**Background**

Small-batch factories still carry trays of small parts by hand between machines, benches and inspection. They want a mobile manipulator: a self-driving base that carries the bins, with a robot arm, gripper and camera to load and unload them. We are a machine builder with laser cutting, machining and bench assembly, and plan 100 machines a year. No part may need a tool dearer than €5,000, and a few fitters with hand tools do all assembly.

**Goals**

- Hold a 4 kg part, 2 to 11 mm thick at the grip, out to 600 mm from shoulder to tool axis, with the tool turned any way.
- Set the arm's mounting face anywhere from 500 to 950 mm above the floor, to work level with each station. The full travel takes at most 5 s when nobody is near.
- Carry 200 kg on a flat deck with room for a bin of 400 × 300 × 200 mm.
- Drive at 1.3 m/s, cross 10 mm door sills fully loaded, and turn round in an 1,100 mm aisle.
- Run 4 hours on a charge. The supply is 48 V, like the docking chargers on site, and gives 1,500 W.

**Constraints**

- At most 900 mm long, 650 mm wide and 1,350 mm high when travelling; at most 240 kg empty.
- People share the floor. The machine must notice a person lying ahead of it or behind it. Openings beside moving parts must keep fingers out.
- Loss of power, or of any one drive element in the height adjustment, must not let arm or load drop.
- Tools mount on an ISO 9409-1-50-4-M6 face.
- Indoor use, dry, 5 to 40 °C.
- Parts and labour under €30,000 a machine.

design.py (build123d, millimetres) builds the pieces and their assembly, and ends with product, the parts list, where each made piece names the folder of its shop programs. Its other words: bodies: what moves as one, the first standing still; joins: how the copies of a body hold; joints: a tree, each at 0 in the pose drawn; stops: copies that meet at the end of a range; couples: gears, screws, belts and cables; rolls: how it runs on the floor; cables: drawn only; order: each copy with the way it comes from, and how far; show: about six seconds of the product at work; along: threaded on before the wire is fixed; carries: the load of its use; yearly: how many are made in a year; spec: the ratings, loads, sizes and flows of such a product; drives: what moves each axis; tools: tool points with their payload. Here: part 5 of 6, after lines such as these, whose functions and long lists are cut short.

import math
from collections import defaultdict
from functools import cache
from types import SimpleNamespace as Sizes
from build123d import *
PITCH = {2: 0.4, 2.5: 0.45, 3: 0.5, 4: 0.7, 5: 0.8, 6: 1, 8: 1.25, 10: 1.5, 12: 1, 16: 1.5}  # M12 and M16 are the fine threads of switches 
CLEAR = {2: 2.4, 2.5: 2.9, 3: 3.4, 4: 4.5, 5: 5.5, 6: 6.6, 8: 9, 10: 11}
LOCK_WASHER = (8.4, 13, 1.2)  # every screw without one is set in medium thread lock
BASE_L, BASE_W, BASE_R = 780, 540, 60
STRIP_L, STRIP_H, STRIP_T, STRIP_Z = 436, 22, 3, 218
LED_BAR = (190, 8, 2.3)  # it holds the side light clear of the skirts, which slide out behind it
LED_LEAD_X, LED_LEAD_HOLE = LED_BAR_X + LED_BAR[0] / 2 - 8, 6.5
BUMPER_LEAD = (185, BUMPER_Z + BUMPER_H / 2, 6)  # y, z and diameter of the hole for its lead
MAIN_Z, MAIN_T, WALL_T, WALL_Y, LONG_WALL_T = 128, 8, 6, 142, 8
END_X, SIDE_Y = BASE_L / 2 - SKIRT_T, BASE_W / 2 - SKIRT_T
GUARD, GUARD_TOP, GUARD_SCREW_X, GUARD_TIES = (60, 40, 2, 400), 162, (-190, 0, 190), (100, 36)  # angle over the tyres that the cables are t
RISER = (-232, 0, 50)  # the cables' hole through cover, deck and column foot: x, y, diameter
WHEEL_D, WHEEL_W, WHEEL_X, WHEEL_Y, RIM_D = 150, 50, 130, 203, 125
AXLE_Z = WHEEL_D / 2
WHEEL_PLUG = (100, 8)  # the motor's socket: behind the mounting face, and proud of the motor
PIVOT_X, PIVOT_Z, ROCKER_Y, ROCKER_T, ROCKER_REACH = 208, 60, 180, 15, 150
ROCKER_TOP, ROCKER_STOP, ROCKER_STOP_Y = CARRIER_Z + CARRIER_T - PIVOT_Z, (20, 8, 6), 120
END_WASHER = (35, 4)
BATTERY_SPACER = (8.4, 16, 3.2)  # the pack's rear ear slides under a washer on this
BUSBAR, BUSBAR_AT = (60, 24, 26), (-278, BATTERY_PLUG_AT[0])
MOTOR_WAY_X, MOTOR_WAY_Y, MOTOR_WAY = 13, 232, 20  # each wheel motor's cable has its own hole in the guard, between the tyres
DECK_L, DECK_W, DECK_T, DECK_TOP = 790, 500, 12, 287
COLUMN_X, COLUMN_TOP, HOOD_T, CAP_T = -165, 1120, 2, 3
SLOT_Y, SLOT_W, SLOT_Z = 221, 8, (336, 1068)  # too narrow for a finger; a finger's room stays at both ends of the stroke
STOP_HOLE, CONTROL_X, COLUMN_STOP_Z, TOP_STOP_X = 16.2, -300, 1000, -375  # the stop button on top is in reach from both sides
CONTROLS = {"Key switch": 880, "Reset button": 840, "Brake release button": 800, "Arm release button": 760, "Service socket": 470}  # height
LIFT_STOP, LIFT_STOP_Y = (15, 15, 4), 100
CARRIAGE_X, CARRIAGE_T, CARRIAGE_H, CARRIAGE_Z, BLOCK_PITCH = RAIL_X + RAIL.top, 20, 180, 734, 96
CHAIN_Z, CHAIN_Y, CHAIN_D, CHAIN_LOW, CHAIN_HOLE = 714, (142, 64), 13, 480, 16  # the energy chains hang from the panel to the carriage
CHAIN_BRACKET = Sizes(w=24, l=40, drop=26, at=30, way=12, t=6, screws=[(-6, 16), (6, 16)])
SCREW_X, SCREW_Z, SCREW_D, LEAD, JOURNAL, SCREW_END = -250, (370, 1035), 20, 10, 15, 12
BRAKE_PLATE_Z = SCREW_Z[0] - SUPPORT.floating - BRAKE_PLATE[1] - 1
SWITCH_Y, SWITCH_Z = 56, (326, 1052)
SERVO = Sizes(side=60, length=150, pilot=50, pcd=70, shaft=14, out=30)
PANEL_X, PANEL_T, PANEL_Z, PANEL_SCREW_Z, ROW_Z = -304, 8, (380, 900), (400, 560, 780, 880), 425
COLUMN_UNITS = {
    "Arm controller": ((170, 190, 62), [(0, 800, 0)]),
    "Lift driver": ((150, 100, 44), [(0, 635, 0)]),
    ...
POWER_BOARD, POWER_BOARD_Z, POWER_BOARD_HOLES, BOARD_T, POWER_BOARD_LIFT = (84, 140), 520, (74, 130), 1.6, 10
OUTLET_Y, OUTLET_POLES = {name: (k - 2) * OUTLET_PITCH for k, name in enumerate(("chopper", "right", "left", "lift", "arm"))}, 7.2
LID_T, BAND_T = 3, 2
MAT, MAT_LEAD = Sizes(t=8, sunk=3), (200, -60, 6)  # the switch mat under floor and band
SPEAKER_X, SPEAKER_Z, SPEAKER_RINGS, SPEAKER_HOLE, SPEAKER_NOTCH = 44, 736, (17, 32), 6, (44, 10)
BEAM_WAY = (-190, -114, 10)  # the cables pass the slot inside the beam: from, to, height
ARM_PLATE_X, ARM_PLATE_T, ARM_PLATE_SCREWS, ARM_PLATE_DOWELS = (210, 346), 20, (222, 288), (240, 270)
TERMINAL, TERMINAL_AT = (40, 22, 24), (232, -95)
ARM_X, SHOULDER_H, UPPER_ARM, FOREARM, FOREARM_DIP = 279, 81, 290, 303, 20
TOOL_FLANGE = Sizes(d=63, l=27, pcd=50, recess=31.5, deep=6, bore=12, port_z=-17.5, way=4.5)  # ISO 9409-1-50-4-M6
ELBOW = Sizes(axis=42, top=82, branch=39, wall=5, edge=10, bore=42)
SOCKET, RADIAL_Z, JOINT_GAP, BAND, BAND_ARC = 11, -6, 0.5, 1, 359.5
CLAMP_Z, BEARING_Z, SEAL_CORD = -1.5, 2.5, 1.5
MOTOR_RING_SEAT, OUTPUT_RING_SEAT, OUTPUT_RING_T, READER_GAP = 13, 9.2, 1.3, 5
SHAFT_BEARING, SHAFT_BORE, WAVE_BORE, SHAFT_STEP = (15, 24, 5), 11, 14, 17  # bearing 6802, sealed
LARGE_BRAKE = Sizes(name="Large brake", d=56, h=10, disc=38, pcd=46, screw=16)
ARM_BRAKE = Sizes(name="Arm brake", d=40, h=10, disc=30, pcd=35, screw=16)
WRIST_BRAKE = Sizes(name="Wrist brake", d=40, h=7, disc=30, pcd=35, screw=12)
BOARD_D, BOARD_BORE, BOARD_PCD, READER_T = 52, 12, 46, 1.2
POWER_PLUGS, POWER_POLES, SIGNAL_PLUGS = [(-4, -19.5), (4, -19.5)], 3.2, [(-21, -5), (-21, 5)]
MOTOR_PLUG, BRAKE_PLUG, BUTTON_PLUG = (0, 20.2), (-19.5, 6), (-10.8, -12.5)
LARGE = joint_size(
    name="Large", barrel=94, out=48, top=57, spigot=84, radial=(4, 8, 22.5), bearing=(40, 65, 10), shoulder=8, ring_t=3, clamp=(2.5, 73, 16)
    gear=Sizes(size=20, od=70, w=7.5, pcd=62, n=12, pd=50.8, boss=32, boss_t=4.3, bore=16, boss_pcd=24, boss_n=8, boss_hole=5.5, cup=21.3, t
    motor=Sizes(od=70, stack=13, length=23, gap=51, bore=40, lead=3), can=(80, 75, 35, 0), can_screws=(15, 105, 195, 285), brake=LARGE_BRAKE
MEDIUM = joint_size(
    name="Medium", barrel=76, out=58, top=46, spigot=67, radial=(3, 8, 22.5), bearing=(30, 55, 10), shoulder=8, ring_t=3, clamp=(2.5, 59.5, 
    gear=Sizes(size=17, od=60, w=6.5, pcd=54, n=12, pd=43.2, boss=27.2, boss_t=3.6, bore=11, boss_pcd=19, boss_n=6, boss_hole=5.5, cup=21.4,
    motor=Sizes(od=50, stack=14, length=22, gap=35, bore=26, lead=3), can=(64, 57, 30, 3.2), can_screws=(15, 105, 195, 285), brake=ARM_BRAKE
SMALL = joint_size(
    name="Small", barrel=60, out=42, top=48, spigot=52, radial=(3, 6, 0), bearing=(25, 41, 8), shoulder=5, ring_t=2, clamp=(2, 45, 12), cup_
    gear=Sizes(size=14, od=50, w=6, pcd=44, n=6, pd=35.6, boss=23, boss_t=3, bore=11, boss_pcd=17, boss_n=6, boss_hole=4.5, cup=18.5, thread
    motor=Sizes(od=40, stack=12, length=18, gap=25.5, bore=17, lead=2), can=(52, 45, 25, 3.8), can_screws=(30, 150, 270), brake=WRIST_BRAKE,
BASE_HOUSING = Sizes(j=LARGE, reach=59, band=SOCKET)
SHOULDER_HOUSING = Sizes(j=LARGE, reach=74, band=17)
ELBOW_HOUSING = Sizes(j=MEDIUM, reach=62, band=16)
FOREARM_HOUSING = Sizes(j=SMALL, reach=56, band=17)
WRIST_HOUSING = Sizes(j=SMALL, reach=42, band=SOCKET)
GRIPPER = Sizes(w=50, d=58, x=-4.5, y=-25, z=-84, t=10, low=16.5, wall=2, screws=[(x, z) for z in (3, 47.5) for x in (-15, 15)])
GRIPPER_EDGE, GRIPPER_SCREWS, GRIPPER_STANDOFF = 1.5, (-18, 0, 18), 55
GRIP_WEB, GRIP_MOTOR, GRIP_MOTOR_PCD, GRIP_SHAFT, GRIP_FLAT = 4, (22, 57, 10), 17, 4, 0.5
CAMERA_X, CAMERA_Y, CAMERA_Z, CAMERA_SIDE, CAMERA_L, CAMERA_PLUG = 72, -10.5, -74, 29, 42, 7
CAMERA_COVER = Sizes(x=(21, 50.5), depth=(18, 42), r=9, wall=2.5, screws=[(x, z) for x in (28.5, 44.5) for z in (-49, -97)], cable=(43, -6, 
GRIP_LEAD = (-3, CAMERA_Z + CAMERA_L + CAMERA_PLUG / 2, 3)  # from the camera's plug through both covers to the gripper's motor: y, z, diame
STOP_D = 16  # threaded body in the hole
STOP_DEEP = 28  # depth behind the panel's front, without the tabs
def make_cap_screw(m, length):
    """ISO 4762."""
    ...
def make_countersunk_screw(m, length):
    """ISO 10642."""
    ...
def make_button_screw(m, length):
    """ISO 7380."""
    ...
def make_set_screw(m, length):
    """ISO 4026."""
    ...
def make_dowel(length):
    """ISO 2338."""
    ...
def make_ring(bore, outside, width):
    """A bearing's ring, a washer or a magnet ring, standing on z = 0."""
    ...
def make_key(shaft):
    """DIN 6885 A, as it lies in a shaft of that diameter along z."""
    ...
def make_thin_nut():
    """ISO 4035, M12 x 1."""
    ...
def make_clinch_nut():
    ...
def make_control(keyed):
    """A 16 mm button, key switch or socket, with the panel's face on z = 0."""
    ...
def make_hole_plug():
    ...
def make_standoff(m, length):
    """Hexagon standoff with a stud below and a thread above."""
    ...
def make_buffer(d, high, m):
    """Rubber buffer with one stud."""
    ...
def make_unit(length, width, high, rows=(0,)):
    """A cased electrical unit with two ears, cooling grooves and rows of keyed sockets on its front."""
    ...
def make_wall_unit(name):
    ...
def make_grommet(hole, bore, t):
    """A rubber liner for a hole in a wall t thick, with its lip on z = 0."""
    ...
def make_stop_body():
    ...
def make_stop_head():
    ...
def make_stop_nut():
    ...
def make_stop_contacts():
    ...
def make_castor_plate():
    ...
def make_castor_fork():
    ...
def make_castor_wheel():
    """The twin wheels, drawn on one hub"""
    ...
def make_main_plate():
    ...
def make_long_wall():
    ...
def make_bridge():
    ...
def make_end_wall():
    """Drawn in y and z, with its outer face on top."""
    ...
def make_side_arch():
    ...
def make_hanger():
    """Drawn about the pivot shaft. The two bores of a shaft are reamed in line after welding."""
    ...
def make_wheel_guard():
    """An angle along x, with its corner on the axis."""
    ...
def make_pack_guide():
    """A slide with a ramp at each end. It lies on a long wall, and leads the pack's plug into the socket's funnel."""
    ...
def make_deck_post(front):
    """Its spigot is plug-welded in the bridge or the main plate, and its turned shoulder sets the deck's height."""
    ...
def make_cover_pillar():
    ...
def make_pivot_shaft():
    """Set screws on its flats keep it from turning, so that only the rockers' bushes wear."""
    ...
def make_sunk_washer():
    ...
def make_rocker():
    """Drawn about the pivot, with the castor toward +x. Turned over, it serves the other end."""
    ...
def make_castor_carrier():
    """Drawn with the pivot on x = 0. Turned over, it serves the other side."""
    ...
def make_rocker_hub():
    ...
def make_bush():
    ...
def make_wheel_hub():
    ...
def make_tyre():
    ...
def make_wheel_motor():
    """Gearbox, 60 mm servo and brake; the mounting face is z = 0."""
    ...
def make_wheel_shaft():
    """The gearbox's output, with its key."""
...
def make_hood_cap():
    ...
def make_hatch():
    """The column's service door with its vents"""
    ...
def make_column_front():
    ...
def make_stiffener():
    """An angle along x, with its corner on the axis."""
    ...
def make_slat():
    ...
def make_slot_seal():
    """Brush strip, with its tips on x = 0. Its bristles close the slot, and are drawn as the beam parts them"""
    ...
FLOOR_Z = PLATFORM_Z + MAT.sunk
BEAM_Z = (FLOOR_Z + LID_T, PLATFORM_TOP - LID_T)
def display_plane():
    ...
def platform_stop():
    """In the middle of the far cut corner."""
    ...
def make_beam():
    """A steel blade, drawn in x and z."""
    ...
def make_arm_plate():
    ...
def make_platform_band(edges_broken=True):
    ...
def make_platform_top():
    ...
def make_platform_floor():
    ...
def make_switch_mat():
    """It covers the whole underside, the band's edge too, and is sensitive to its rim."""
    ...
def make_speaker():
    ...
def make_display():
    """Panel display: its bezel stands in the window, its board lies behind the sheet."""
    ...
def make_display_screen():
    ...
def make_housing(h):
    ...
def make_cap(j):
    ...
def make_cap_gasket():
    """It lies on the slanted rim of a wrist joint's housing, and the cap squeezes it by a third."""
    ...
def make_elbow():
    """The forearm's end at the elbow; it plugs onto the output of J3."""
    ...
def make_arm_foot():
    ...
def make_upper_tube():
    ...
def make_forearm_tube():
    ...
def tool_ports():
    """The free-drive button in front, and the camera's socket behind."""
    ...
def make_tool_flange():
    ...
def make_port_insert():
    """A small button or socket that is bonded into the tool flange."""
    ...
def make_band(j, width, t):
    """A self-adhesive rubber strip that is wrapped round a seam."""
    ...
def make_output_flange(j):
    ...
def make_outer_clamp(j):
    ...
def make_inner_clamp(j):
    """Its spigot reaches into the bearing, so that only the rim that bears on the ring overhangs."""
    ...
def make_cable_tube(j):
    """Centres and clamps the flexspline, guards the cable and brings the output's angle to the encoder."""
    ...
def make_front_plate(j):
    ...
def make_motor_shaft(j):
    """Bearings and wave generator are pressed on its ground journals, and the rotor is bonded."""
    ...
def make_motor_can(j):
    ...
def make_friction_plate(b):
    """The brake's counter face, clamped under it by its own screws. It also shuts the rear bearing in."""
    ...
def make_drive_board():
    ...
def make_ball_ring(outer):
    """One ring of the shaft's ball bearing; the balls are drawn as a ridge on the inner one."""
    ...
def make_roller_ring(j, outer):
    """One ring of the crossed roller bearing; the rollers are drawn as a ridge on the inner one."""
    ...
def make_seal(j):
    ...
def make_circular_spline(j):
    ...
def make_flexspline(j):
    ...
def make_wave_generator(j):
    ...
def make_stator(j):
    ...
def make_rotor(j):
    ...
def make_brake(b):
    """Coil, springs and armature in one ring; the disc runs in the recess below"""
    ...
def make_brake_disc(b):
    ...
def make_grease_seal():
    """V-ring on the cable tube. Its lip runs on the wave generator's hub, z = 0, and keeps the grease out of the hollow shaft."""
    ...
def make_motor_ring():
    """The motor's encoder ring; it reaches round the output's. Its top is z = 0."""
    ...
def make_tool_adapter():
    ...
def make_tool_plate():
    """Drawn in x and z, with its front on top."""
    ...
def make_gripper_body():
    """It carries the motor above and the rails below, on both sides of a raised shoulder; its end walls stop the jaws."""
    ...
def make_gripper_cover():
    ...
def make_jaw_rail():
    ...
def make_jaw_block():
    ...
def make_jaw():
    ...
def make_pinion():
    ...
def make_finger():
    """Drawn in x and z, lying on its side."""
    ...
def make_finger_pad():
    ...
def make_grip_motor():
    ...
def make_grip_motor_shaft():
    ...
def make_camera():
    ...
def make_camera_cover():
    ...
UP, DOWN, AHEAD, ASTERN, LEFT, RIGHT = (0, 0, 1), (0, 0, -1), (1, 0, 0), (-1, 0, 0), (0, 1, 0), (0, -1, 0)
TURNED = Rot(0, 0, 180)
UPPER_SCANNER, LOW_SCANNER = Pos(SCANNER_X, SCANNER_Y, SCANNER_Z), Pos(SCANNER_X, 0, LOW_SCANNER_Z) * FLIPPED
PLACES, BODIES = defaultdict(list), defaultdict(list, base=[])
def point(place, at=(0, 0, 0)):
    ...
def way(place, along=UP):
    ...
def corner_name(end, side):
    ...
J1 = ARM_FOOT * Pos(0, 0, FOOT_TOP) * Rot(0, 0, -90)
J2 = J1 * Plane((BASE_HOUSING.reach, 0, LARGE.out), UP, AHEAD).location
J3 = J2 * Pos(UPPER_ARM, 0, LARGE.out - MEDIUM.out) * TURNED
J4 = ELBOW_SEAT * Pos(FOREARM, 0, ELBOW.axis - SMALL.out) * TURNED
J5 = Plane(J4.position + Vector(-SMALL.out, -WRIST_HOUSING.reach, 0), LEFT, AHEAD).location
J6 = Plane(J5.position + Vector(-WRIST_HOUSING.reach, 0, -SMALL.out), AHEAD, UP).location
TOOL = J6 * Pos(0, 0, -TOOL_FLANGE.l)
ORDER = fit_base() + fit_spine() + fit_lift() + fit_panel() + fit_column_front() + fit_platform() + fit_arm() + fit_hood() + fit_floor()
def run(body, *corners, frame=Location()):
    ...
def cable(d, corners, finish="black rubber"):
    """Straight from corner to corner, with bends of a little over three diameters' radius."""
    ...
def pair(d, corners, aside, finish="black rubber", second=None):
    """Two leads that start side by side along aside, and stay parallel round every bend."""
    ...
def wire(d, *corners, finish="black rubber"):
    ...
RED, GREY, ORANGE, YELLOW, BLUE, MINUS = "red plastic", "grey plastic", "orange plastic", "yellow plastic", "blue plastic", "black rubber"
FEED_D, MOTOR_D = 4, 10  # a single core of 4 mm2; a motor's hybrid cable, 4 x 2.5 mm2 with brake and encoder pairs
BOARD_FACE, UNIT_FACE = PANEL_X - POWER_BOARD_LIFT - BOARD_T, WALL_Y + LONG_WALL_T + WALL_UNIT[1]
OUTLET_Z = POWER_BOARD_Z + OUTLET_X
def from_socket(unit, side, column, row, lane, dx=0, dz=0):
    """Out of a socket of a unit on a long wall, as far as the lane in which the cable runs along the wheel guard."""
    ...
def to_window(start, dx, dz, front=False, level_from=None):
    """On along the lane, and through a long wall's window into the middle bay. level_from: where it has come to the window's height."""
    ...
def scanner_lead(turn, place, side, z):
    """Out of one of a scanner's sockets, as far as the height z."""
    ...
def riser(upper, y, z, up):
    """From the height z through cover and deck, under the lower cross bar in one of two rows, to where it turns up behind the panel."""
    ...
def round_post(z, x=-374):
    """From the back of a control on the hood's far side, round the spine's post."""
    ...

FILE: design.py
def base_cables():
    safety, computer, driver, front, rear = "Safety controller", "Navigation computer", "Wheel driver", Rot(), TURNED
    bumper, lane = (-BUMPER_LEAD[0], BUMPER_LEAD[1]), GUARD_TOP + 5
    cables = [
        wire(4, *from_socket("Converter", -1, 3, 0, 208, dz=4), (-90, -208, 218), *from_socket(safety, -1, 0, 2, 208)[::-1], finish=GREY),  # converter to safety controller
        wire(4, *to_window(from_socket("Converter", -1, 1, 0, 216, dz=4), 4, 12), *to_window(from_socket(computer, 1, 0, 1, 208), 4, 12, level_from=-220)[::-1], finish=GREY),  # and to the computer
        wire(4, *from_socket(computer, 1, 0, 0, 208), *from_socket(driver, 1, 5, 0, 208)[::-1], finish=GREY),  # CAN, computer to left driver
        wire(4, *to_window(from_socket(driver, 1, 1, 0, 224, -4), -4, -4, level_from=-110), (-252, 44, 178), *to_window(from_socket(driver, -1, 1, 0, 224, -4), -4, -4, level_from=-110)[::-1], finish=GREY),  # and on to the right one
        wire(6, *to_window(from_socket(safety, -1, 1, 0, 251), -4, -12), (-236, -40, 164), *riser(True, 12, 164, (-345, 110)), (-345, 110, 740), (-345, 85, 740), finish=GREY),  # 24 V, bus and stop chain to the arm controller
        wire(4, *to_window(from_socket(safety, -1, 0, 0, 243), 4, -12), (-205, -8, 184), *riser(True, 4, 184, (-325, 28)), (-325, 28, ROW_Z - 21), finish=YELLOW),  # coils
        wire(3, (-320, 49, ROW_Z - 12), (-320, 55, ROW_Z - 12), finish=YELLOW),
        wire(3, (-320, 97, ROW_Z - 12), (-320, 111, ROW_Z - 12), finish=YELLOW),  # the precharge relay's
        wire(3, (-345, 20, ROW_Z - 21), (-345, 20, ROW_Z - 34), (-345, -72, ROW_Z - 34), (-345, -72, ROW_Z - 21), finish=YELLOW),
        wire(3, (-316, -100, 500), (-316, -86, 500), (-316, -86, 462), (-316, 16, 462), (-316, 16, ROW_Z + 21), finish=YELLOW),  # the chopper's thermal contact, in series with the first coil
        wire(4, *to_window(from_socket(safety, -1, 3, 1, 216), -4, 8, True), (311, -60, 214), *scanner_lead(front, LOW_SCANNER, 1, 214)[::-1], finish=YELLOW),  # the scanners' supply and safe outputs
        wire(4, *to_window(from_socket(safety, -1, 2, 1, 224), 4, 8, True)[:-1], (319, -131, 198), (322, -131, 154), *scanner_lead(front, UPPER_SCANNER, -1, 154)[::-1], finish=YELLOW),
        wire(4, *to_window(from_socket(safety, -1, 1, 2, 232), -4, 4, level_from=-230), (-274, -50, 194), (-305, -30, 220), *scanner_lead(rear, LOW_SCANNER, -1, 220)[::-1], finish=YELLOW),
        wire(4, *to_window(from_socket(safety, -1, 2, 2, 240), -12, 4, level_from=-230), (-277, -62, 194), (-312, 0, 194), (-312, 32, 190), (-338, 46, 158), *scanner_lead(rear, UPPER_SCANNER, 1, 158)[::-1], finish=YELLOW),
        wire(4, *to_window(from_socket(computer, 1, 5, 0, 208), -4, -12, True), (311, 70, 148), (311, -48, 148), *scanner_lead(front, UPPER_SCANNER, 1, 148)[::-1], finish=BLUE),  # the upper ones' Ethernet
        wire(4, *to_window(from_socket(computer, 1, 1, 1, 240), -12, 4, level_from=-230)[:-1], (-277, 124, 194), (-305, 120, 156), *scanner_lead(rear, UPPER_SCANNER, -1, 156)[::-1], finish=BLUE),
        wire(3, (BASE_L / 2, *bumper), (378, *bumper), (378, bumper[0], 156), (270, -208, 178), *from_socket(safety, -1, 4, 0, 208)[::-1]),  # front bumper
        wire(3, (-BASE_L / 2, *bumper), (-378, *bumper), (-378, bumper[0], 156), (-330, -236, lane), (-240, -256, lane), (140, -256, lane), *from_socket(safety, -1, 2, 0, 256)[::-1]),  # rear bumper
        wire(3, *from_socket(safety, -1, 0, 1, 208), *from_socket(driver, -1, 5, 0, 208)[::-1], finish=YELLOW),  # safe torque off, right driver
        wire(3, *to_window(from_socket(driver, -1, 1, 0, 232, 4), -12, -4, level_from=-110), (-277, 70, 186), *to_window(from_socket(driver, 1, 1, 0, 232, 4), -12, -4, level_from=-110)[::-1], finish=YELLOW)]  # and on to the left one
    for side, unit in ((-1, safety), (1, computer)):
        for end in (-1, 1):
            start, x = from_socket(driver, side, 2 + (end > 0), 0, MOTOR_WAY_Y), end * MOTOR_WAY_X
            plug = (end * (WHEEL_X - SERVO.side / 2 - WHEEL_PLUG[1]), side * (ROCKER_Y - WHEEL_PLUG[0]), AXLE_Z)
            down = run("base", start[0], (x, *start[1][1:]), (x, side * MOTOR_WAY_Y, AXLE_Z), (x, *plug[1:]))
            cables.append(cable(MOTOR_D, down + run(corner_name(end, side) + " rocker", plug), ORANGE))
            lamp = [(end * 365.7, side * 245.7, 175), (end * 345, side * 236, 185), (end * 290, side * 248, 226)]
            cables += pair(1.4, run("base", *lamp, *[(150, side * 248, 226)] * (end < 0), *from_socket(unit, side, 4, -1, 248, 4 * end, 3)[::-1]), UP, GREY)  # corner lamp
            lead = [(end * LED_LEAD_X, side * SIDE_Y, STRIP_Z), (end * LED_LEAD_X, side * 254, STRIP_Z)]
            cables += pair(1.4, run("base", *lead, *from_socket(unit, side, 3, -1, 254 if end < 0 else 215, 2 * end - 6)[::-1]), UP, GREY)  # side light
    return cables


def chain_cables(side, lane, start, leads):
    """An energy chain and the leads in it: from start through the panel, and from the carriage through a beam to the platform's terminal."""
    b, neck, block = CHAIN_BRACKET, sum(BEAM_Z) / 2, (TERMINAL_AT[1] + lane, BEAM_Z[1] - ARM_PLATE_T - 9)
    fixed, moving, mouth = (PANEL_X + PANEL_T + b.at, side * CHAIN_Y[0]), (CARRIAGE_X - b.at, side * CHAIN_Y[1]), CHAIN_Z - b.drop
    chain = cable(CHAIN_D, run("base", (*fixed, mouth), (*fixed, CHAIN_LOW)) + run("platform", (*moving, CHAIN_LOW), (*moving, mouth)), "black plastic")
    before = leads(run("base", *start, (start[-1][0], fixed[1], CHAIN_Z), (*fixed, CHAIN_Z), (*fixed, mouth)))
    after = leads(run("platform", (*moving, mouth), (*moving, CHAIN_Z), (-182, moving[1], CHAIN_Z), (-184, side * 150, neck), (BEAM_WAY[0] + 2, side * SLOT_Y, neck), (-141, side * SLOT_Y, neck),
                      (-108, side * 185, neck), (150, *block), (TERMINAL_AT[0] - TERMINAL[1] / 2, *block)))
    return [chain, *[{**first, "through": first["through"] + chain["through"][1:-1] + last["through"]} for first, last in zip(before, after)]]

def column_cables():
    (block_x, block_y), block_z = TERMINAL_AT, BEAM_Z[1] - ARM_PLATE_T - 9
    ahead, tabs, switch = block_x + TERMINAL[1] / 2, -STOP_DEEP, CARRIAGE_X - 82
    return [
        *chain_cables(1, 10, [(BOARD_FACE, OUTLET_Y["arm"], OUTLET_Z), (-355, OUTLET_Y["arm"], OUTLET_Z), (-355, CHAIN_Y[0], 600)], lambda corners: pair(FEED_D, corners, (1, 0, 1), RED, MINUS)),  # the arm's 48 V
        *chain_cables(-1, 0, [(-355, -85, 760), (-355, -CHAIN_Y[0], 760)], lambda corners: [cable(6, corners, GREY)]),  # its signal cable and the stop chain
        wire(3, (-325, -90, ROW_Z + 21), (-310, -92, 480), (-310, -92, 600), (-310, -75, 600), finish=YELLOW),  # safe torque off and limited speed, lift driver
        *pair(1.4, run("base", (SCREW_X, LARGE_BRAKE.d / 2, BRAKE_PLATE_Z - 6), (SCREW_X, 42, BRAKE_PLATE_Z - 6), (SCREW_X - 6, 42, 305), (-312, 42, 305), (-312, 107, 345), (-312, 107, 598), (-312, 75, 598)), AHEAD),  # the screw's brake
        *[wire(3, *round_post(z), (-374, 120, z), (-340, 102, z), (-340, 85, z), finish=GREY) for z in list(CONTROLS.values())[:4]],  # key switch, reset and both release buttons
        *pair(2, run("base", (TOP_STOP_X, 0, COLUMN_TOP + tabs), (TOP_STOP_X, 0, 1040), (TOP_STOP_X, 44, 960), (-350, 44, 930), (-350, 44, 895)), LEFT, YELLOW),
        *pair(1.4, run("platform", (*MAT_LEAD[:2], FLOOR_Z), (*MAT_LEAD[:2], 725), (block_x + 5, MAT_LEAD[1], block_z - 3), (block_x + 5, block_y + TERMINAL[0] / 2, block_z - 3)), AHEAD, YELLOW),  # switch mat
        wire(4, (-325, 30, 705), (-325, 30, 685), finish=GREY),  # CAN to the lift driver
        wire(MOTOR_D, (-324, -75, 660), (-324, -120, 660), (-330, -120, 946), (-330, -40, 946), finish=ORANGE),  # lift motor
        wire(3, (switch, SWITCH_Y, SWITCH_Z[0]), (-313, SWITCH_Y, SWITCH_Z[0]), (-309, 102, 345), (-309, 102, 610), (-309, 75, 610)),
        wire(3, (switch, SWITCH_Y, SWITCH_Z[1]), (-318, SWITCH_Y, SWITCH_Z[1]), (-318, 108, 960), (-318, 108, 660), (-318, 75, 660)),
        *pair(2, run("base", (0, 0, tabs), (0, 0, tabs - 16), frame=on_far_side(COLUMN_STOP_Z)) + run("base", (-356, 204, COLUMN_STOP_Z), (-374, 165, COLUMN_STOP_Z), (-374, 100, 960), (-340, 60, 930), (-340, 60, 895)), UP, YELLOW),
        *pair(2, run("platform", (0, 0, tabs), (0, 0, tabs - 46), frame=platform_stop()) + run("platform", (block_x - 10, 100, block_z - 8), (block_x, block_y + 45, block_z - 4), (block_x, block_y + TERMINAL[0] / 2, block_z - 2)), UP, YELLOW),
        *pair(1.4, run("platform", (block_x - TERMINAL[1] / 2, block_y - 10, block_z), (SPEAKER_X, -170, SPEAKER_Z), (SPEAKER_X, BAND_T + 17 - DECK_W / 2, SPEAKER_Z)), UP, GREY),
        *pair(1.4, run("platform", (ahead, block_y - 10, block_z), (ahead + 30, -150, block_z - 2)) + run("platform", (0, -7, -20), (0, -7, -BAND_T - 4), frame=display_plane().location), UP, GREY)]


# The arm's three lines, all in PTFE: their places in the hollow shafts, and their finishes. Each length has a keyed plug at both ends, which passes a hollow shaft.
LINES = {"plus": ((-1.35, -0.8), RED), "minus": ((1.35, -0.8), MINUS), "signal": ((0, 1.55), GREY)}
SIGNAL_D, HEAVY_D, LIGHT_D = 2.6, 2.6, 1.7  # six cores; the supply leads are 2.5 mm2 as far as the elbow, and 0.75 mm2 beyond


def over_board(j, high=4.6):
    return j.board_z + BOARD_T + high


def into_socket(j, line, branch):
    """A line's last stretch over the board."""
    if line == "signal":
        x, y = SIGNAL_PLUGS[branch]
        return [(x + 8.5, y, over_board(j, 2.2)), (x + 2.6, y, over_board(j, 1.5))]
    x, y = POWER_PLUGS[branch]
    x += POWER_POLES / 2 * (1 if line == "minus" else -1)
    return [(x, y + 8, over_board(j, 2.4)), (x, y + 4, over_board(j, 2))]


def by_tube(j, frame, link, driven, line):
    """From the output's face through the hollow shaft, into its socket."""
    lane = LINES[line][0]
    return run(driven, (*lane, BEARING_Z), frame=frame) + run(link, (*lane, over_board(j, 3)), *into_socket(j, line, False), frame=frame)


def past_motor(j, y):
    """From above the board down into the housing's groove."""
    x = j.can[0] / 2 + (1.35 if j is SMALL else 2.2)
    return [(x if j is SMALL else BOARD_D / 2, y, over_board(j)), (x, y, j.brake_z + 5)]


def by_branch(j, frame, link, line):
    """From its socket past the motor, to the middle of the branch. The motor's lead lies between the lines."""
    d, half = LIGHT_D if j is SMALL else HEAVY_D, j.motor.lead / 2
    y = {"plus": -half - d / 2, "minus": -half - 1.5 * d, "signal": half + SIGNAL_D / 2}[line]
    down, plug = past_motor(j, y), into_socket(j, line, True)[::-1]
    board = [*plug, (5, plug[0][1], over_board(j, 2.4)), (14, y, over_board(j))] if line == "signal" else [plug[0], (plug[0][0], y - 1, over_board(j))]
    return run(link, *board, *down, (down[1][0], y / 2, j.out + 1 + 2 * LINES[line][0][0]), frame=frame)


def arm_cables():
    joints = [(LARGE, J1, "shoulder", "platform"), (LARGE, J2, "upper arm", "shoulder"), (MEDIUM, J3, "upper arm", "forearm"),
              (SMALL, J4, "forearm", "wrist 1"), (SMALL, J5, "wrist 1", "wrist 2"), (SMALL, J6, "wrist 2", "tool")]
    cables, block_z, f = [], BEAM_Z[1] - ARM_PLATE_T - 9, TOOL_FLANGE
    for k, (line, (lane, finish)) in enumerate(LINES.items()):
        tube = [by_tube(j, frame, link, driven, line) for j, frame, link, driven in joints]
        branch = [by_branch(j, frame, link, line) for j, frame, link, _ in joints]
        y, z = TERMINAL_AT[1] + 6, block_z + (1, -6, -2.5)[k]
        feed = run("platform", (TERMINAL_AT[0] + TERMINAL[1] / 2, y, z), (ARM_X, y, z)) + run("platform", (*lane, z - 4 - J1.position.Z), frame=J1)
        elbow = run("forearm", (*lane, -ELBOW.axis), frame=J3)
        ways = [feed + tube[0], branch[0] + tube[1], branch[1] + branch[2][::-1], tube[2][::-1] + elbow + branch[3][::-1], tube[3][::-1] + branch[4][::-1], tube[4][::-1] + branch[5][::-1]]
        cables += [cable(SIGNAL_D if line == "signal" else HEAVY_D if n < 3 else LIGHT_D, corners, finish) for n, corners in enumerate(ways)]
        if line != "plus":  # the tool socket's pigtail
            z = f.port_z + (0.85 if line == "signal" else -1.3)
            cables.append(cable(SIGNAL_D if line == "signal" else LIGHT_D, tube[5][::-1] + run("tool", (lane[0], -3.5, z), (0, 9, z), (0, f.d / 2 - 9, z), frame=J6), finish))
    for j, frame, link, _ in joints:
        up, coil, under = past_motor(j, 0)[::-1], (-9.5, -15), j.board_z - 1.1
        plug = [(MOTOR_PLUG[0] + 8, 0, over_board(j, 4.8)), (MOTOR_PLUG[0], MOTOR_PLUG[1] - 13, over_board(j, 4.8)), (MOTOR_PLUG[0], MOTOR_PLUG[1] - 4, over_board(j, 1.6))]
        cables.append(cable(j.motor.lead, run(link, (j.motor.od / 2 - 2, 0, j.rear_z - 2.2), (up[0][0], 0, j.rear_z - 2.2), *up, *plug, frame=frame), ORANGE))
        x, y = BRAKE_PLUG
        cables += pair(1, run(link, (*coil, j.brake_z + j.brake.h), (*coil, under), (x, y - 12, under), (x, y - 3.4, under), frame=frame), way(frame, (1, 1, 0)))
    x, y = BUTTON_PLUG  # the free-drive button's leads go up the last hollow shaft
    button = run("tool", (0, 0, -9), (0, 0, 4 - f.d / 2), frame=J6 * tool_ports()[0]) + by_tube(*joints[5], "plus")[:2]
    cables += pair(1, button + run("wrist 2", (x, y + 7, over_board(SMALL, 1.8)), (x, y + 2.6, over_board(SMALL, 1.5)), frame=J6), AHEAD, GREY)
    (x, y, d), (lead_y, lead_z, lead_d) = CAMERA_COVER.cable, GRIP_LEAD
    cables.append(cable(lead_d, run("tool", (x - d / 2 - 1, lead_y, lead_z), (GRIPPER.x, lead_y, lead_z), (GRIPPER.x, GRIPPER.y + GRIP_MOTOR[0] / 2, lead_z), frame=TOOL), GREY))
    port = f.l + f.port_z
    return cables + [cable(d, run("tool", (x, y, CAMERA_Z + CAMERA_L + CAMERA_PLUG), (x, y, 33), (x, 46, 33), (x, 46, -75), (0, 74, -75), (0, 74, port), (0, f.d / 2 + 1.2, port), frame=TOOL))]


# ================================================================ the product
STEEL, SHEET, C45, STAINLESS = "mild steel S235", "steel DC01", "steel C45", "stainless steel 303"
TOUGH_STEEL = "alloy steel 42CrMo4"  # bought quenched and tempered
STRONG_STEEL, SPRING_STEEL = "structural steel S355", "spring steel"
ALU, HARD_ALU, ALU_SHEET, SECTION, CAST = "aluminium 6061-T6", "aluminium 7075-T6", "aluminium 5052-H32", "aluminium 6063-T6", "aluminium A356"
WHITE, DARK, BLACK, CYAN, ANODISED = "white paint", "dark grey paint", "#161616 anodised aluminium", "#2ff3ff plastic", "anodised aluminium"
CASTOR_UNIT = "twin-wheel swivel castor, top plate 100 x 85, 75 x 18 polyurethane, 100 high, 150 kg"
WHEEL_UNIT = "servo gear motor 48 V 400 W, planetary gearbox 15 to 1, 18 N m, encoder and brake"
LIFT_UNIT = "servo motor 48 V 400 W, 1.27 N m, 60 flange, absolute encoder and brake"
GRIP_UNIT = "brushless planetary gear motor 22 mm, 24 V 10 W, 0.7 N m, with spring-applied brake, encoder and CAN driver"
JAW_RAIL_UNIT = "miniature profile rail 9, 46 long, tapped from below, with one long carriage, 18 N m"
RAIL_UNIT = "profile rail 25, 800 long, with two standard carriages, 26.5 kN"
SCREW_UNIT = "ball screw and nut 20 x 10, thread 665 long, machined ends, 11 kN"
FIXED_UNIT, FLOATING_UNIT = "support unit BK15 with paired angular contact bearings", "support unit BF15 with ball bearing 6002"
STOP_UNIT = "emergency stop button 16 mm, 30 mm head, twist release, 2 NC"
DISPLAY_UNIT = "status display module 72 x 23, 24 V 1 W"


def brake_unit(b, torque, watts):
    return f"spring-applied brake {torque} N m, 24 V {watts} W, bore 15 with flat, {b.d} x {b.h}"


def roller_unit(j):
    return "crossed roller bearing {} x {} x {}, split outer ring".format(*j.bearing)


def gear_unit(j):
    return f"strain wave reducer, high-torque cup component set {j.gear.size}, 100 to 1, wave generator bore {WAVE_BORE}"


def motor_unit(j, torque, amps):
    return f"frameless torque motor {j.motor.od} x {j.motor.stack}, bore {j.motor.bore}, 48 V, {torque} N m at {amps} A"


def made(folder, material, finish):
    return {"folder": folder, "material": material, "finish": finish}


def bought(name, material, finish, grams, tapped=()):
    return {"bought": name, "material": material, "finish": finish, "grams": grams, **({"threads": tapped} if tapped else {})}


def thread(m, mouth, length, male=False, pitch=None):
    return {"male": male, "d": m, "pitch": pitch or PITCH[m], "from": point(mouth), "to": point(mouth, (0, 0, -length))}


def threads(m, mouths, length):
    return [thread(m, mouth, length) for mouth in mouths]


def standoff(m, length):
    return bought(f"hexagon standoff M{m} x {length}, male and female", "brass", "nickel", round(m * m * length / 50, 1), [thread(m, Pos(), 2 * m, True), thread(m, Pos(0, 0, length), min(7, length - 1))])


def control(name, grams):
    return bought(name, "brass", "nickel", grams, [thread(STOP_D, Pos(0, 0, -0.5), 11, True, 1)])


def copies(piece, shape):
    return [shape.moved(place) for place in PLACES[piece]]


if __name__ == "__main__":
    assembly = Compound(children=[
        *copies("Main plate", make_main_plate()),  # Main plate
        *copies("Long wall", make_long_wall()),  # Long wall
        *copies("Bridge", make_bridge()),  # Bridge
        *copies("Hanger", make_hanger()),  # Hanger
        *copies("Rear deck post", make_deck_post(False)),  # Rear deck post
        *copies("Front deck post", make_deck_post(True)),  # Front deck post
        *copies("Rocker", make_rocker()),  # Rocker
        *copies("Castor carrier", make_castor_carrier()),  # Castor carrier
        *copies("Spine foot", make_spine_foot()),  # Spine foot
        *copies("Spine head", make_spine_head()),  # Spine head
        *copies("Spine post", make_spine_post()),  # Spine post
        *copies("Lower cross bar", make_cross_bar(False)),  # Lower cross bar
        *copies("Upper cross bar", make_cross_bar(True)),  # Upper cross bar
        *copies("Equipment panel", make_equipment_panel()),  # Equipment panel
        *copies("Cover pillar", make_cover_pillar()),  # Cover pillar
        *copies("End wall", make_end_wall()),  # End wall
        *copies("Side arch", make_side_arch()),  # Side arch
        *copies("Wheel guard", make_wheel_guard()),  # Wheel guard
        *copies("Pack guide", make_pack_guide()),  # Pack guide
        *copies("Pivot shaft", make_pivot_shaft()),  # Pivot shaft
        *copies("Rocker hub", make_rocker_hub()),  # Rocker hub
        *copies("Wheel hub", make_wheel_hub()),  # Wheel hub
        *copies("Front skirt", make_skirt(True)),  # Front skirt
        *copies("Rear skirt", make_skirt(False)),  # Rear skirt
        *copies("Side door", make_side_door()),  # Side door
        *copies("Top cover", make_top_cover()),  # Top cover
        *copies("Slit light", make_slit_light()),  # Slit light
        *copies("Side light", make_side_light()),  # Side light
        *copies("Front lamp panel", make_lamp_panel(True)),  # Front lamp panel
        *copies("Front light guide", make_light_guide(True)),  # Front light guide
        *copies("Rear lamp panel", make_lamp_panel(False)),  # Rear lamp panel
        *copies("Rear light guide", make_light_guide(False)),  # Rear light guide
        *copies("Power board", make_power_board()),  # Power board
        *copies("Deck", make_deck()),  # Deck
        *copies("Support shim", make_shim()),  # Support shim
        *copies("Motor plate", make_motor_plate()),  # Motor plate
        *copies("Brake plate", make_brake_plate()),  # Brake plate
        *copies("Chain bracket", make_chain_bracket()),  # Chain bracket
        *copies("Carriage", make_carriage()),  # Carriage
        *copies("Nut housing", make_nut_housing()),  # Nut housing
        *copies("Hood", make_hood()),  # Hood
        *copies("Hood cap", make_hood_cap()),  # Hood cap
        *copies("Hatch", make_hatch()),  # Hatch
        *copies("Column front", make_column_front()),  # Column front
        *copies("Front stiffener", make_stiffener()),  # Front stiffener
        *copies("Ribbed slat", make_slat()),  # Ribbed slat
        *copies("Beam", make_beam()),  # Beam
        *copies("Arm plate", make_arm_plate()),  # Arm plate
        *copies("Platform band", make_platform_band()),  # Platform band
        *copies("Platform top", make_platform_top()),  # Platform top
        *copies("Platform floor", make_platform_floor()),  # Platform floor
        *copies("Arm foot", make_arm_foot()),  # Arm foot
        *copies("Base housing", make_housing(BASE_HOUSING)),  # Base housing
        *copies("Shoulder housing", make_housing(SHOULDER_HOUSING)),  # Shoulder housing
        *copies("Elbow housing", make_housing(ELBOW_HOUSING)),  # Elbow housing
        *copies("Forearm housing", make_housing(FOREARM_HOUSING)),  # Forearm housing
        *copies("Wrist housing", make_housing(WRIST_HOUSING)),  # Wrist housing
        *copies("Forearm elbow", make_elbow()),  # Forearm elbow
        *copies("Upper arm tube", make_upper_tube()),  # Upper arm tube
        *copies("Forearm tube", make_forearm_tube()),  # Forearm tube
        *copies("Tool flange", make_tool_flange()),  # Tool flange
        *copies("Large cap", make_cap(LARGE)),  # Large cap
        *copies("Large output flange", make_output_flange(LARGE)),  # Large output flange
        *copies("Large outer clamp", make_outer_clamp(LARGE)),  # Large outer clamp
        *copies("Large inner clamp", make_inner_clamp(LARGE)),  # Large inner clamp
        *copies("Large cable tube", make_cable_tube(LARGE)),  # Large cable tube
        *copies("Large front plate", make_front_plate(LARGE)),  # Large front plate
        *copies("Large motor shaft", make_motor_shaft(LARGE)),  # Large motor shaft
        *copies("Large motor can", make_motor_can(LARGE)),  # Large motor can
        *copies("Large band", make_band(LARGE, SOCKET, BAND)),  # Large band
        *copies("Medium cap", make_cap(MEDIUM)),  # Medium cap
        *copies("Medium output flange", make_output_flange(MEDIUM)),  # Medium output flange
        *copies("Medium outer clamp", make_outer_clamp(MEDIUM)),  # Medium outer clamp
        *copies("Medium inner clamp", make_inner_clamp(MEDIUM)),  # Medium inner clamp
        *copies("Medium cable tube", make_cable_tube(MEDIUM)),  # Medium cable tube
        *copies("Medium front plate", make_front_plate(MEDIUM)),  # Medium front plate
        *copies("Medium motor shaft", make_motor_shaft(MEDIUM)),  # Medium motor shaft
        *copies("Medium motor can", make_motor_can(MEDIUM)),  # Medium motor can
        *copies("Medium band", make_band(MEDIUM, SOCKET, BAND)),  # Medium band
        *copies("Small cap", make_cap(SMALL)),  # Small cap
        *copies("Small output flange", make_output_flange(SMALL)),  # Small output flange
        *copies("Small outer clamp", make_outer_clamp(SMALL)),  # Small outer clamp
        *copies("Small inner clamp", make_inner_clamp(SMALL)),  # Small inner clamp
        *copies("Small cable tube", make_cable_tube(SMALL)),  # Small cable tube
        *copies("Small front plate", make_front_plate(SMALL)),  # Small front plate
        *copies("Small motor shaft", make_motor_shaft(SMALL)),  # Small motor shaft
        *copies("Small motor can", make_motor_can(SMALL)),  # Small motor can
        *copies("Small band", make_band(SMALL, SOCKET, BAND)),  # Small band
        *copies("Cap gasket", make_cap_gasket()),  # Cap gasket
        *copies("Large friction plate", make_friction_plate(LARGE_BRAKE)),  # Large friction plate
        *copies("Small friction plate", make_friction_plate(ARM_BRAKE)),  # Small friction plate
        *copies("Shoulder band", make_band(LARGE, SHOULDER_HOUSING.band, 1.5 * BAND)),  # Shoulder band
        *copies("Elbow band", make_band(MEDIUM, ELBOW_HOUSING.band, 1.5 * BAND)),  # Elbow band
        *copies("Forearm band", make_band(SMALL, FOREARM_HOUSING.band, 1.5 * BAND)),  # Forearm band
        *copies("Drive board", make_drive_board()),  # Drive board
        *copies("Tool adapter", make_tool_adapter()),  # Tool adapter
        *copies("Tool plate", make_tool_plate()),  # Tool plate
        *copies("Gripper body", make_gripper_body()),  # Gripper body
        *copies("Gripper cover", make_gripper_cover()),  # Gripper cover
        *copies("Jaw", make_jaw()),  # Jaw
        *copies("Pinion", make_pinion()),  # Pinion
        *copies("Finger", make_finger()),  # Finger
        *copies("Finger pad", make_finger_pad()),  # Finger pad
        *copies("Camera cover", make_camera_cover()),  # Camera cover
        *copies("Rocker stop", make_buffer(*ROCKER_STOP)),  # Rocker stop
        *copies("Lift stop", make_buffer(*LIFT_STOP)),  # Lift stop
        *copies("Castor plate", make_castor_plate()),  # Castor plate
        *copies("Castor fork", make_castor_fork()),  # Castor fork
        *copies("Castor wheel", make_castor_wheel()),  # Castor wheel
        *copies("Rocker bush", make_bush()),  # Rocker bush
        *copies("Wheel gearmotor", make_wheel_motor()),  # Wheel gearmotor
        *copies("Wheel gearmotor shaft", make_wheel_shaft()),  # Wheel gearmotor shaft
        *copies("Tyre", make_tyre()),  # Tyre
        *copies("End washer", make_ring(CLEAR[8], *END_WASHER)),  # End washer
        *copies("Sunk end washer", make_sunk_washer()),  # Sunk end washer
        *copies("Lock washer", make_ring(*LOCK_WASHER)),  # Lock washer
        *copies("Spacer washer", make_ring(*BATTERY_SPACER)),  # Spacer washer
        *copies("Battery", make_battery()),  # Battery
        *copies("Battery socket", make_battery_socket()),  # Battery socket
        *copies("Wheel driver", make_wall_unit("Wheel driver")),  # Wheel driver
        *copies("Navigation computer", make_wall_unit("Navigation computer")),  # Navigation computer
        *copies("Converter", make_wall_unit("Converter")),  # Converter
        *copies("Safety controller", make_wall_unit("Safety controller")),  # Safety controller
        *copies("Minus busbar", make_unit(*BUSBAR)),  # Minus busbar
        *copies("Contactor", make_unit(*COLUMN_UNITS["Contactor"][0])),  # Contactor
        *copies("Precharge relay", make_unit(*COLUMN_UNITS["Precharge relay"][0])),  # Precharge relay
        *copies("Brake chopper", make_unit(*COLUMN_UNITS["Brake chopper"][0])),  # Brake chopper
        *copies("Service fuse", make_unit(*COLUMN_UNITS["Service fuse"][0])),  # Service fuse
        *copies("Main breaker", make_unit(*COLUMN_UNITS["Main breaker"][0])),  # Main breaker
        *copies("Control breaker", make_unit(*COLUMN_UNITS["Control breaker"][0])),  # Control breaker
        *copies("Arm controller", make_unit(*COLUMN_UNITS["Arm controller"][0])),  # Arm controller
        *copies("Lift driver", make_unit(*COLUMN_UNITS["Lift driver"][0])),  # Lift driver
        *copies("Platform terminal", make_unit(*TERMINAL)),  # Platform terminal
        *copies("Laser scanner", make_scanner()),  # Laser scanner
        *copies("Stop button body", make_stop_body()),  # Stop button body
        *copies("Stop button nut", make_stop_nut()),  # Stop button nut
        *copies("Stop button head", make_stop_head()),  # Stop button head
        *copies("Stop button contacts", make_stop_contacts()),  # Stop button contacts
        *copies("Key switch", make_control(True)),  # Key switch
        *copies("Reset button", make_control(False)),  # Reset button
        *copies("Brake release button", make_control(False)),  # Brake release button
        *copies("Arm release button", make_control(False)),  # Arm release button
        *copies("Service socket", make_control(True)),  # Service socket
        *copies("Fixing ring", make_stop_nut()),  # Fixing ring
        *copies("Bumper", make_bumper()),  # Bumper
        *copies("Door lip", make_door_lip()),  # Door lip
        *copies("Switch mat", make_switch_mat()),  # Switch mat
        *copies("Small grommet", make_grommet(LED_LEAD_HOLE, 4, WALL_T)),  # Small grommet
        *copies("Motor grommet", make_grommet(MOTOR_WAY, 16, GUARD[2])),  # Motor grommet
        *copies("Large grommet", make_grommet(RISER[2], 46, LONG_WALL_T)),  # Large grommet
        *copies("Hole plug", make_hole_plug()),  # Hole plug
        *copies("Clinch nut", make_clinch_nut()),  # Clinch nut
        *copies("Switch nut", make_thin_nut()),  # Switch nut
        *copies("Key 4x16", make_key(SCREW_END)),  # Key 4x16
        *copies("Key 5x16", make_key(SERVO.shaft)),  # Key 5x16
        *copies("Camera grommet", make_grommet(CAMERA_COVER.cable[2] + 2, CAMERA_COVER.cable[2], CAMERA_COVER.wall)),  # Camera grommet
        *copies("Lamp LED", make_lamp_led()),  # Lamp LED
        *copies("Side LED bar", make_led_bar(LED_BAR[0])),  # Side LED bar
        *copies("Charging block", make_charge_block()),  # Charging block
        *copies("Rail", make_rail()),  # Rail
        *copies("Rail block", make_rail_block()),  # Rail block
        *copies("Ball screw", make_ball_screw()),  # Ball screw
        *copies("Ball nut", make_ball_nut()),  # Ball nut
        *copies("Fixed support", make_support(True)),  # Fixed support
        *copies("Fixed support race", make_support_race(True)),  # Fixed support race
        *copies("Floating support", make_support(False)),  # Floating support
        *copies("Floating support race", make_support_race(False)),  # Floating support race
        *copies("Lock nut", make_lock_nut()),  # Lock nut
        *copies("Screw pulley", make_pulley(SCREW_END)),  # Screw pulley
        *copies("Motor pulley", make_pulley(SERVO.shaft)),  # Motor pulley
        *copies("Lift belt", make_belt()),  # Lift belt
        *copies("Lift motor", make_lift_motor()),  # Lift motor
        *copies("Lift motor shaft", make_lift_motor_shaft()),  # Lift motor shaft
        *copies("Proximity switch", make_proximity_switch()),  # Proximity switch
        *copies("Brush strip", make_slot_seal()),  # Brush strip
        *copies("Loudspeaker", make_speaker()),  # Loudspeaker
        *copies("Display", make_display()),  # Display
        *copies("Display screen", make_display_screen()),  # Display screen
        *copies("Large roller outer ring", make_roller_ring(LARGE, True)),  # Large roller outer ring
        *copies("Large roller inner ring", make_roller_ring(LARGE, False)),  # Large roller inner ring
        *copies("Large circular spline", make_circular_spline(LARGE)),  # Large circular spline
        *copies("Large flexspline", make_flexspline(LARGE)),  # Large flexspline
        *copies("Large wave generator", make_wave_generator(LARGE)),  # Large wave generator
        *copies("Large stator", make_stator(LARGE)),  # Large stator
        *copies("Large rotor", make_rotor(LARGE)),  # Large rotor
        *copies("Large seal", make_seal(LARGE)),  # Large seal
        *copies("Medium roller outer ring", make_roller_ring(MEDIUM, True)),  # Medium roller outer ring
        *copies("Medium roller inner ring", make_roller_ring(MEDIUM, False)),  # Medium roller inner ring
        *copies("Medium circular spline", make_circular_spline(MEDIUM)),  # Medium circular spline
        *copies("Medium flexspline", make_flexspline(MEDIUM)),  # Medium flexspline
        *copies("Medium wave generator", make_wave_generator(MEDIUM)),  # Medium wave generator
        *copies("Medium stator", make_stator(MEDIUM)),  # Medium stator
        *copies("Medium rotor", make_rotor(MEDIUM)),  # Medium rotor
        *copies("Medium seal", make_seal(MEDIUM)),  # Medium seal
        *copies("Small roller outer ring", make_roller_ring(SMALL, True)),  # Small roller outer ring
        *copies("Small roller inner ring", make_roller_ring(SMALL, False)),  # Small roller inner ring
        *copies("Small circular spline", make_circular_spline(SMALL)),  # Small circular spline
        *copies("Small flexspline", make_flexspline(SMALL)),  # Small flexspline
        *copies("Small wave generator", make_wave_generator(SMALL)),  # Small wave generator
        *copies("Small stator", make_stator(SMALL)),  # Small stator
        *copies("Small rotor", make_rotor(SMALL)),  # Small rotor
        *copies("Small seal", make_seal(SMALL)),  # Small seal
        *copies("Grease seal", make_grease_seal()),  # Grease seal
        *copies("Shaft bearing inner ring", make_ball_ring(False)),  # Shaft bearing inner ring
        *copies("Shaft bearing outer ring", make_ball_ring(True)),  # Shaft bearing outer ring
        *copies("Large brake", make_brake(LARGE_BRAKE)),  # Large brake
        *copies("Large brake disc", make_brake_disc(LARGE_BRAKE)),  # Large brake disc
        *copies("Arm brake", make_brake(ARM_BRAKE)),  # Arm brake
        *copies("Arm brake disc", make_brake_disc(ARM_BRAKE)),  # Arm brake disc
        *copies("Wrist brake", make_brake(WRIST_BRAKE)),  # Wrist brake
        *copies("Wrist brake disc", make_brake_disc(WRIST_BRAKE)),  # Wrist brake disc
        *copies("Motor encoder ring", make_motor_ring()),  # Motor encoder ring
        *copies("Output encoder ring", make_ring(OUTPUT_RING_SEAT, 20, OUTPUT_RING_T)),  # Output encoder ring
        *copies("Encoder reader", make_ring(BOARD_BORE, 29, READER_T)),  # Encoder reader
        *copies("Free drive button", make_port_insert()),  # Free drive button
        *copies("Tool socket", make_port_insert()),  # Tool socket
        *copies("Gripper motor", make_grip_motor()),  # Gripper motor
        *copies("Gripper motor shaft", make_grip_motor_shaft()),  # Gripper motor shaft
        *copies("Jaw rail", make_jaw_rail()),  # Jaw rail
        *copies("Jaw block", make_jaw_block()),  # Jaw block
        *copies("Camera", make_camera()),  # Camera

        *copies("Button screw M2.5x5", make_button_screw(2.5, 5)),  # Button screw M2.5x5
        *copies("Button screw M3x5", make_button_screw(3, 5)),  # Button screw M3x5
        *copies("Button screw M3x10", make_button_screw(3, 10)),  # Button screw M3x10
        *copies("Button screw M4x6", make_button_screw(4, 6)),  # Button screw M4x6
        *copies("Button screw M4x8", make_button_screw(4, 8)),  # Button screw M4x8
        *copies("Button screw M4x16", make_button_screw(4, 16)),  # Button screw M4x16
        *copies("Button screw M6x16", make_button_screw(6, 16)),  # Button screw M6x16
        *copies("Cap screw M2x8", make_cap_screw(2, 8)),  # Cap screw M2x8
        *copies("Cap screw M2.5x5", make_cap_screw(2.5, 5)),  # Cap screw M2.5x5
        *copies("Cap screw M2.5x8", make_cap_screw(2.5, 8)),  # Cap screw M2.5x8
        *copies("Cap screw M2.5x10", make_cap_screw(2.5, 10)),  # Cap screw M2.5x10
        *copies("Cap screw M2.5x12", make_cap_screw(2.5, 12)),  # Cap screw M2.5x12
        *copies("Cap screw M2.5x16", make_cap_screw(2.5, 16)),  # Cap screw M2.5x16
        *copies("Cap screw M2.5x25", make_cap_screw(2.5, 25)),  # Cap screw M2.5x25
        *copies("Cap screw M2.5x30", make_cap_screw(2.5, 30)),  # Cap screw M2.5x30
        *copies("Cap screw M2.5x35", make_cap_screw(2.5, 35)),  # Cap screw M2.5x35
        *copies("Cap screw M3x6", make_cap_screw(3, 6)),  # Cap screw M3x6
        *copies("Cap screw M3x16", make_cap_screw(3, 16)),  # Cap screw M3x16
        *copies("Cap screw M3x20", make_cap_screw(3, 20)),  # Cap screw M3x20
        *copies("Cap screw M4x10", make_cap_screw(4, 10)),  # Cap screw M4x10
        *copies("Cap screw M4x12", make_cap_screw(4, 12)),  # Cap screw M4x12
        *copies("Cap screw M4x14", make_cap_screw(4, 14)),  # Cap screw M4x14
        *copies("Cap screw M4x16", make_cap_screw(4, 16)),  # Cap screw M4x16
        *copies("Cap screw M4x20", make_cap_screw(4, 20)),  # Cap screw M4x20
        *copies("Cap screw M4x40", make_cap_screw(4, 40)),  # Cap screw M4x40
        *copies("Cap screw M5x16", make_cap_screw(5, 16)),  # Cap screw M5x16
        *copies("Cap screw M5x20", make_cap_screw(5, 20)),  # Cap screw M5x20
        *copies("Cap screw M6x16", make_cap_screw(6, 16)),  # Cap screw M6x16
        *copies("Cap screw M6x20", make_cap_screw(6, 20)),  # Cap screw M6x20
        *copies("Cap screw M6x22", make_cap_screw(6, 22)),  # Cap screw M6x22
        *copies("Cap screw M6x25", make_cap_screw(6, 25)),  # Cap screw M6x25
        *copies("Cap screw M6x40", make_cap_screw(6, 40)),  # Cap screw M6x40
        *copies("Cap screw M6x45", make_cap_screw(6, 45)),  # Cap screw M6x45
        *copies("Cap screw M8x12", make_cap_screw(8, 12)),  # Cap screw M8x12
        *copies("Cap screw M8x16", make_cap_screw(8, 16)),  # Cap screw M8x16
        *copies("Cap screw M8x20", make_cap_screw(8, 20)),  # Cap screw M8x20
        *copies("Cap screw M8x35", make_cap_screw(8, 35)),  # Cap screw M8x35
        *copies("Cap screw M10x25", make_cap_screw(10, 25)),  # Cap screw M10x25
        *copies("Countersunk screw M3x8", make_countersunk_screw(3, 8)),  # Countersunk screw M3x8
        *copies("Countersunk screw M3x10", make_countersunk_screw(3, 10)),  # Countersunk screw M3x10
        *copies("Countersunk screw M3x12", make_countersunk_screw(3, 12)),  # Countersunk screw M3x12
        *copies("Countersunk screw M4x10", make_countersunk_screw(4, 10)),  # Countersunk screw M4x10
        *copies("Countersunk screw M4x12", make_countersunk_screw(4, 12)),  # Countersunk screw M4x12
        *copies("Countersunk screw M6x16", make_countersunk_screw(6, 16)),  # Countersunk screw M6x16
        *copies("Countersunk screw M8x30", make_countersunk_screw(8, 30)),  # Countersunk screw M8x30
        *copies("Countersunk screw M10x30", make_countersunk_screw(10, 30)),  # Countersunk screw M10x30
        *copies("Set screw M4x6", make_set_screw(4, 6)),  # Set screw M4x6
        *copies("Set screw M6x10", make_set_screw(6, 10)),  # Set screw M6x10
        *copies("Standoff M2.5x13", make_standoff(2.5, 13)),  # Standoff M2.5x13
        *copies("Standoff M2.5x16", make_standoff(2.5, 16)),  # Standoff M2.5x16
        *copies("Standoff M2.5x5", make_standoff(2.5, 5)),  # Standoff M2.5x5
        *copies("Standoff M3x10", make_standoff(3, 10)),  # Standoff M3x10
        *copies("Standoff M3x55", make_standoff(3, GRIPPER_STANDOFF)),  # Standoff M3x55
        *copies("Dowel 6x12", make_dowel(12)),  # Dowel 6x12
        *copies("Dowel 6x20", make_dowel(20)),  # Dowel 6x20
    ])

product = {
    "name": "AMP-300 mobile manipulator",
    "yearly": 100,
    "pieces": {
        "Main plate": made("main_plate", STEEL, DARK),
        "Long wall": made("long_wall", STEEL, DARK),
        "Bridge": made("bridge", STEEL, DARK),
        "Hanger": made("hanger", STEEL, DARK),
        "Rear deck post": made("rear_deck_post", STEEL, DARK),
        "Front deck post": made("front_deck_post", STEEL, DARK),
        "Rocker": made("rocker", STEEL, DARK),
        "Castor carrier": made("castor_carrier", STEEL, DARK),
        "Spine foot": made("spine_foot", STEEL, DARK),
        "Spine head": made("spine_head", ALU, ANODISED),
        "Spine post": made("spine_post", ALU, ANODISED),
        "Lower cross bar": made("lower_cross_bar", ALU, ANODISED),
        "Upper cross bar": made("upper_cross_bar", ALU, ANODISED),
        "Equipment panel": made("equipment_panel", ALU, ANODISED),
        "Cover pillar": made("cover_pillar", ALU, ANODISED),
        "End wall": made("end_wall", ALU, ANODISED),
        "Side arch": made("side_arch", ALU, ANODISED),
        "Wheel guard": made("wheel_guard", SECTION, ANODISED),
        "Pack guide": made("pack_guide", "PA12", "white plastic"),
        "Pivot shaft": made("pivot_shaft", TOUGH_STEEL, "blackened steel"),
        "Rocker hub": made("rocker_hub", C45, "blackened steel"),
        "Wheel hub": made("wheel_hub", ALU, BLACK),
        "Front skirt": made("front_skirt", SHEET, WHITE),
        "Rear skirt": made("rear_skirt", SHEET, WHITE),
        "Side door": made("side_door", SHEET, WHITE),
        "Top cover": made("top_cover", "ABS", "white plastic"),
        "Slit light": made("slit_light", "acrylic", "#3a50ff plastic"),
        "Side light": made("side_light", "acrylic", CYAN),
        "Front lamp panel": made("front_lamp_panel", "PA12", "#27438f paint"),
        "Front light guide": made("front_light_guide", "PETG", CYAN),
        "Rear lamp panel": made("rear_lamp_panel", "PA12", "#27438f paint"),
        "Rear light guide": made("rear_light_guide", "PETG", CYAN),
        "Power board": made("power_board", "FR4", "green"),
        "Deck": made("deck", ALU, WHITE),
        "Support shim": made("support_shim", "stainless steel 304", "stainless steel"),
        "Motor plate": made("motor_plate", ALU, ANODISED),
        "Brake plate": made("brake_plate", STEEL, "zinc steel"),
        "Chain bracket": made("chain_bracket", "PA12", "white plastic"),
        "Carriage": made("carriage", ALU, ANODISED),
        "Nut housing": made("nut_housing", ALU, ANODISED),
        "Hood": made("hood", ALU_SHEET, WHITE),
        "Hood cap": made("hood_cap", ALU_SHEET, WHITE),
        "Hatch": made("hatch", ALU_SHEET, WHITE),
        "Column front": made("column_front", ALU_SHEET, WHITE),
        "Front stiffener": made("front_stiffener", SECTION, WHITE),
        "Ribbed slat": made("ribbed_slat", SECTION, "#c4c4c4 paint"),
        "Beam": made("beam", STRONG_STEEL, "zinc steel"),
        "Arm plate": made("arm_plate", ALU, ANODISED),
        "Platform band": made("platform_band", ALU_SHEET, WHITE),
        "Platform top": made("platform_top", ALU_SHEET, WHITE),
        "Platform floor": made("platform_floor", ALU_SHEET, WHITE),
        "Arm foot": made("arm_foot", ALU, WHITE),
        "Base housing": made("base_housing", CAST, WHITE),
        "Shoulder housing": made("shoulder_housing", CAST, WHITE),
        "Elbow housing": made("elbow_housing", CAST, WHITE),
        "Forearm housing": made("forearm_housing", CAST, WHITE),
        "Wrist housing": made("wrist_housing", CAST, WHITE),
        "Forearm elbow": made("forearm_elbow", CAST, WHITE),
        "Upper arm tube": made("upper_arm_tube", ALU, WHITE),
        "Forearm tube": made("forearm_tube", ALU, WHITE),
        "Tool flange": made("tool_flange", ALU, WHITE),
        "Large cap": made("large_cap", "PA12", WHITE),
        "Large output flange": made("large_output_flange", HARD_ALU, ANODISED),
        "Large outer clamp": made("large_outer_clamp", HARD_ALU, ANODISED),
        "Large inner clamp": made("large_inner_clamp", TOUGH_STEEL, "blackened steel"),
        "Large cable tube": made("large_cable_tube", STAINLESS, "stainless steel"),
        "Large front plate": made("large_front_plate", HARD_ALU, ANODISED),
        "Large motor shaft": made("large_motor_shaft", TOUGH_STEEL, "blackened steel"),
        "Large motor can": made("large_motor_can", ALU, ANODISED),
        "Large band": made("large_band", "silicone", "white rubber"),
        "Medium cap": made("medium_cap", "PA12", WHITE),
        "Medium output flange": made("medium_output_flange", HARD_ALU, ANODISED),
        "Medium outer clamp": made("medium_outer_clamp", HARD_ALU, ANODISED),
        "Medium inner clamp": made("medium_inner_clamp", TOUGH_STEEL, "blackened steel"),
        "Medium cable tube": made("medium_cable_tube", STAINLESS, "stainless steel"),
        "Medium front plate": made("medium_front_plate", HARD_ALU, ANODISED),
        "Medium motor shaft": made("medium_motor_shaft", TOUGH_STEEL, "blackened steel"),
        "Medium motor can": made("medium_motor_can", ALU, ANODISED),
        "Medium band": made("medium_band", "silicone", "white rubber"),
        "Small cap": made("small_cap", "PA12", WHITE),
        "Small output flange": made("small_output_flange", HARD_ALU, ANODISED),
        "Small outer clamp": made("small_outer_clamp", HARD_ALU, ANODISED),
        "Small inner clamp": made("small_inner_clamp", TOUGH_STEEL, "blackened steel"),
        "Small cable tube": made("small_cable_tube", STAINLESS, "stainless steel"),
        "Small front plate": made("small_front_plate", HARD_ALU, ANODISED),
        "Small motor shaft": made("small_motor_shaft", TOUGH_STEEL, "blackened steel"),
        "Small motor can": made("small_motor_can", ALU, ANODISED),
        "Small band": made("small_band", "silicone", "white rubber"),
        "Cap gasket": made("cap_gasket", "foam", "#d0d0d0 rubber"),
        "Large friction plate": made("large_friction_plate", SPRING_STEEL, "bright steel"),
        "Small friction plate": made("small_friction_plate", SPRING_STEEL, "bright steel"),
        "Shoulder band": made("shoulder_band", "silicone", "#b4b4b4 rubber"),
        "Elbow band": made("elbow_band", "silicone", "#b4b4b4 rubber"),
        "Forearm band": made("forearm_band", "silicone", "#b4b4b4 rubber"),
        "Drive board": made("drive_board", "FR4", "green"),
        "Tool adapter": made("tool_adapter", ALU, BLACK),
        "Tool plate": made("tool_plate", ALU, BLACK),
        "Gripper body": made("gripper_body", ALU, BLACK),
        "Gripper cover": made("gripper_cover", "PA12", "black paint"),
        "Jaw": made("jaw", TOUGH_STEEL, "blackened steel"),
        "Pinion": made("pinion", TOUGH_STEEL, "blackened steel"),
        "Finger": made("finger", HARD_ALU, ANODISED),
        "Finger pad": made("finger_pad", "silicone", "#d0d0d0 rubber"),
        "Camera cover": made("camera_cover", "PA12", "black paint"),
        "Rocker stop": bought("rubber buffer 20 x 8, one M6 stud", "rubber", "black rubber", 10, [thread(6, Pos(), 7, True)]),
        "Lift stop": bought("rubber buffer 15 x 15, one M4 stud", "rubber", "black rubber", 7, [thread(4, Pos(), 7, True)]),
        "Castor plate": bought(CASTOR_UNIT, "zinc steel", "zinc steel", 295),
        "Castor fork": bought(CASTOR_UNIT, "zinc steel", "zinc steel", 250),
        "Castor wheel": bought(CASTOR_UNIT, "rubber", "grey", 198),
        "Rocker bush": bought("flanged plain bush 25 x 28 x 16.5, flange 35, plastic", "filled pa6 with solid lubricant", "dark grey plastic", 3.7),
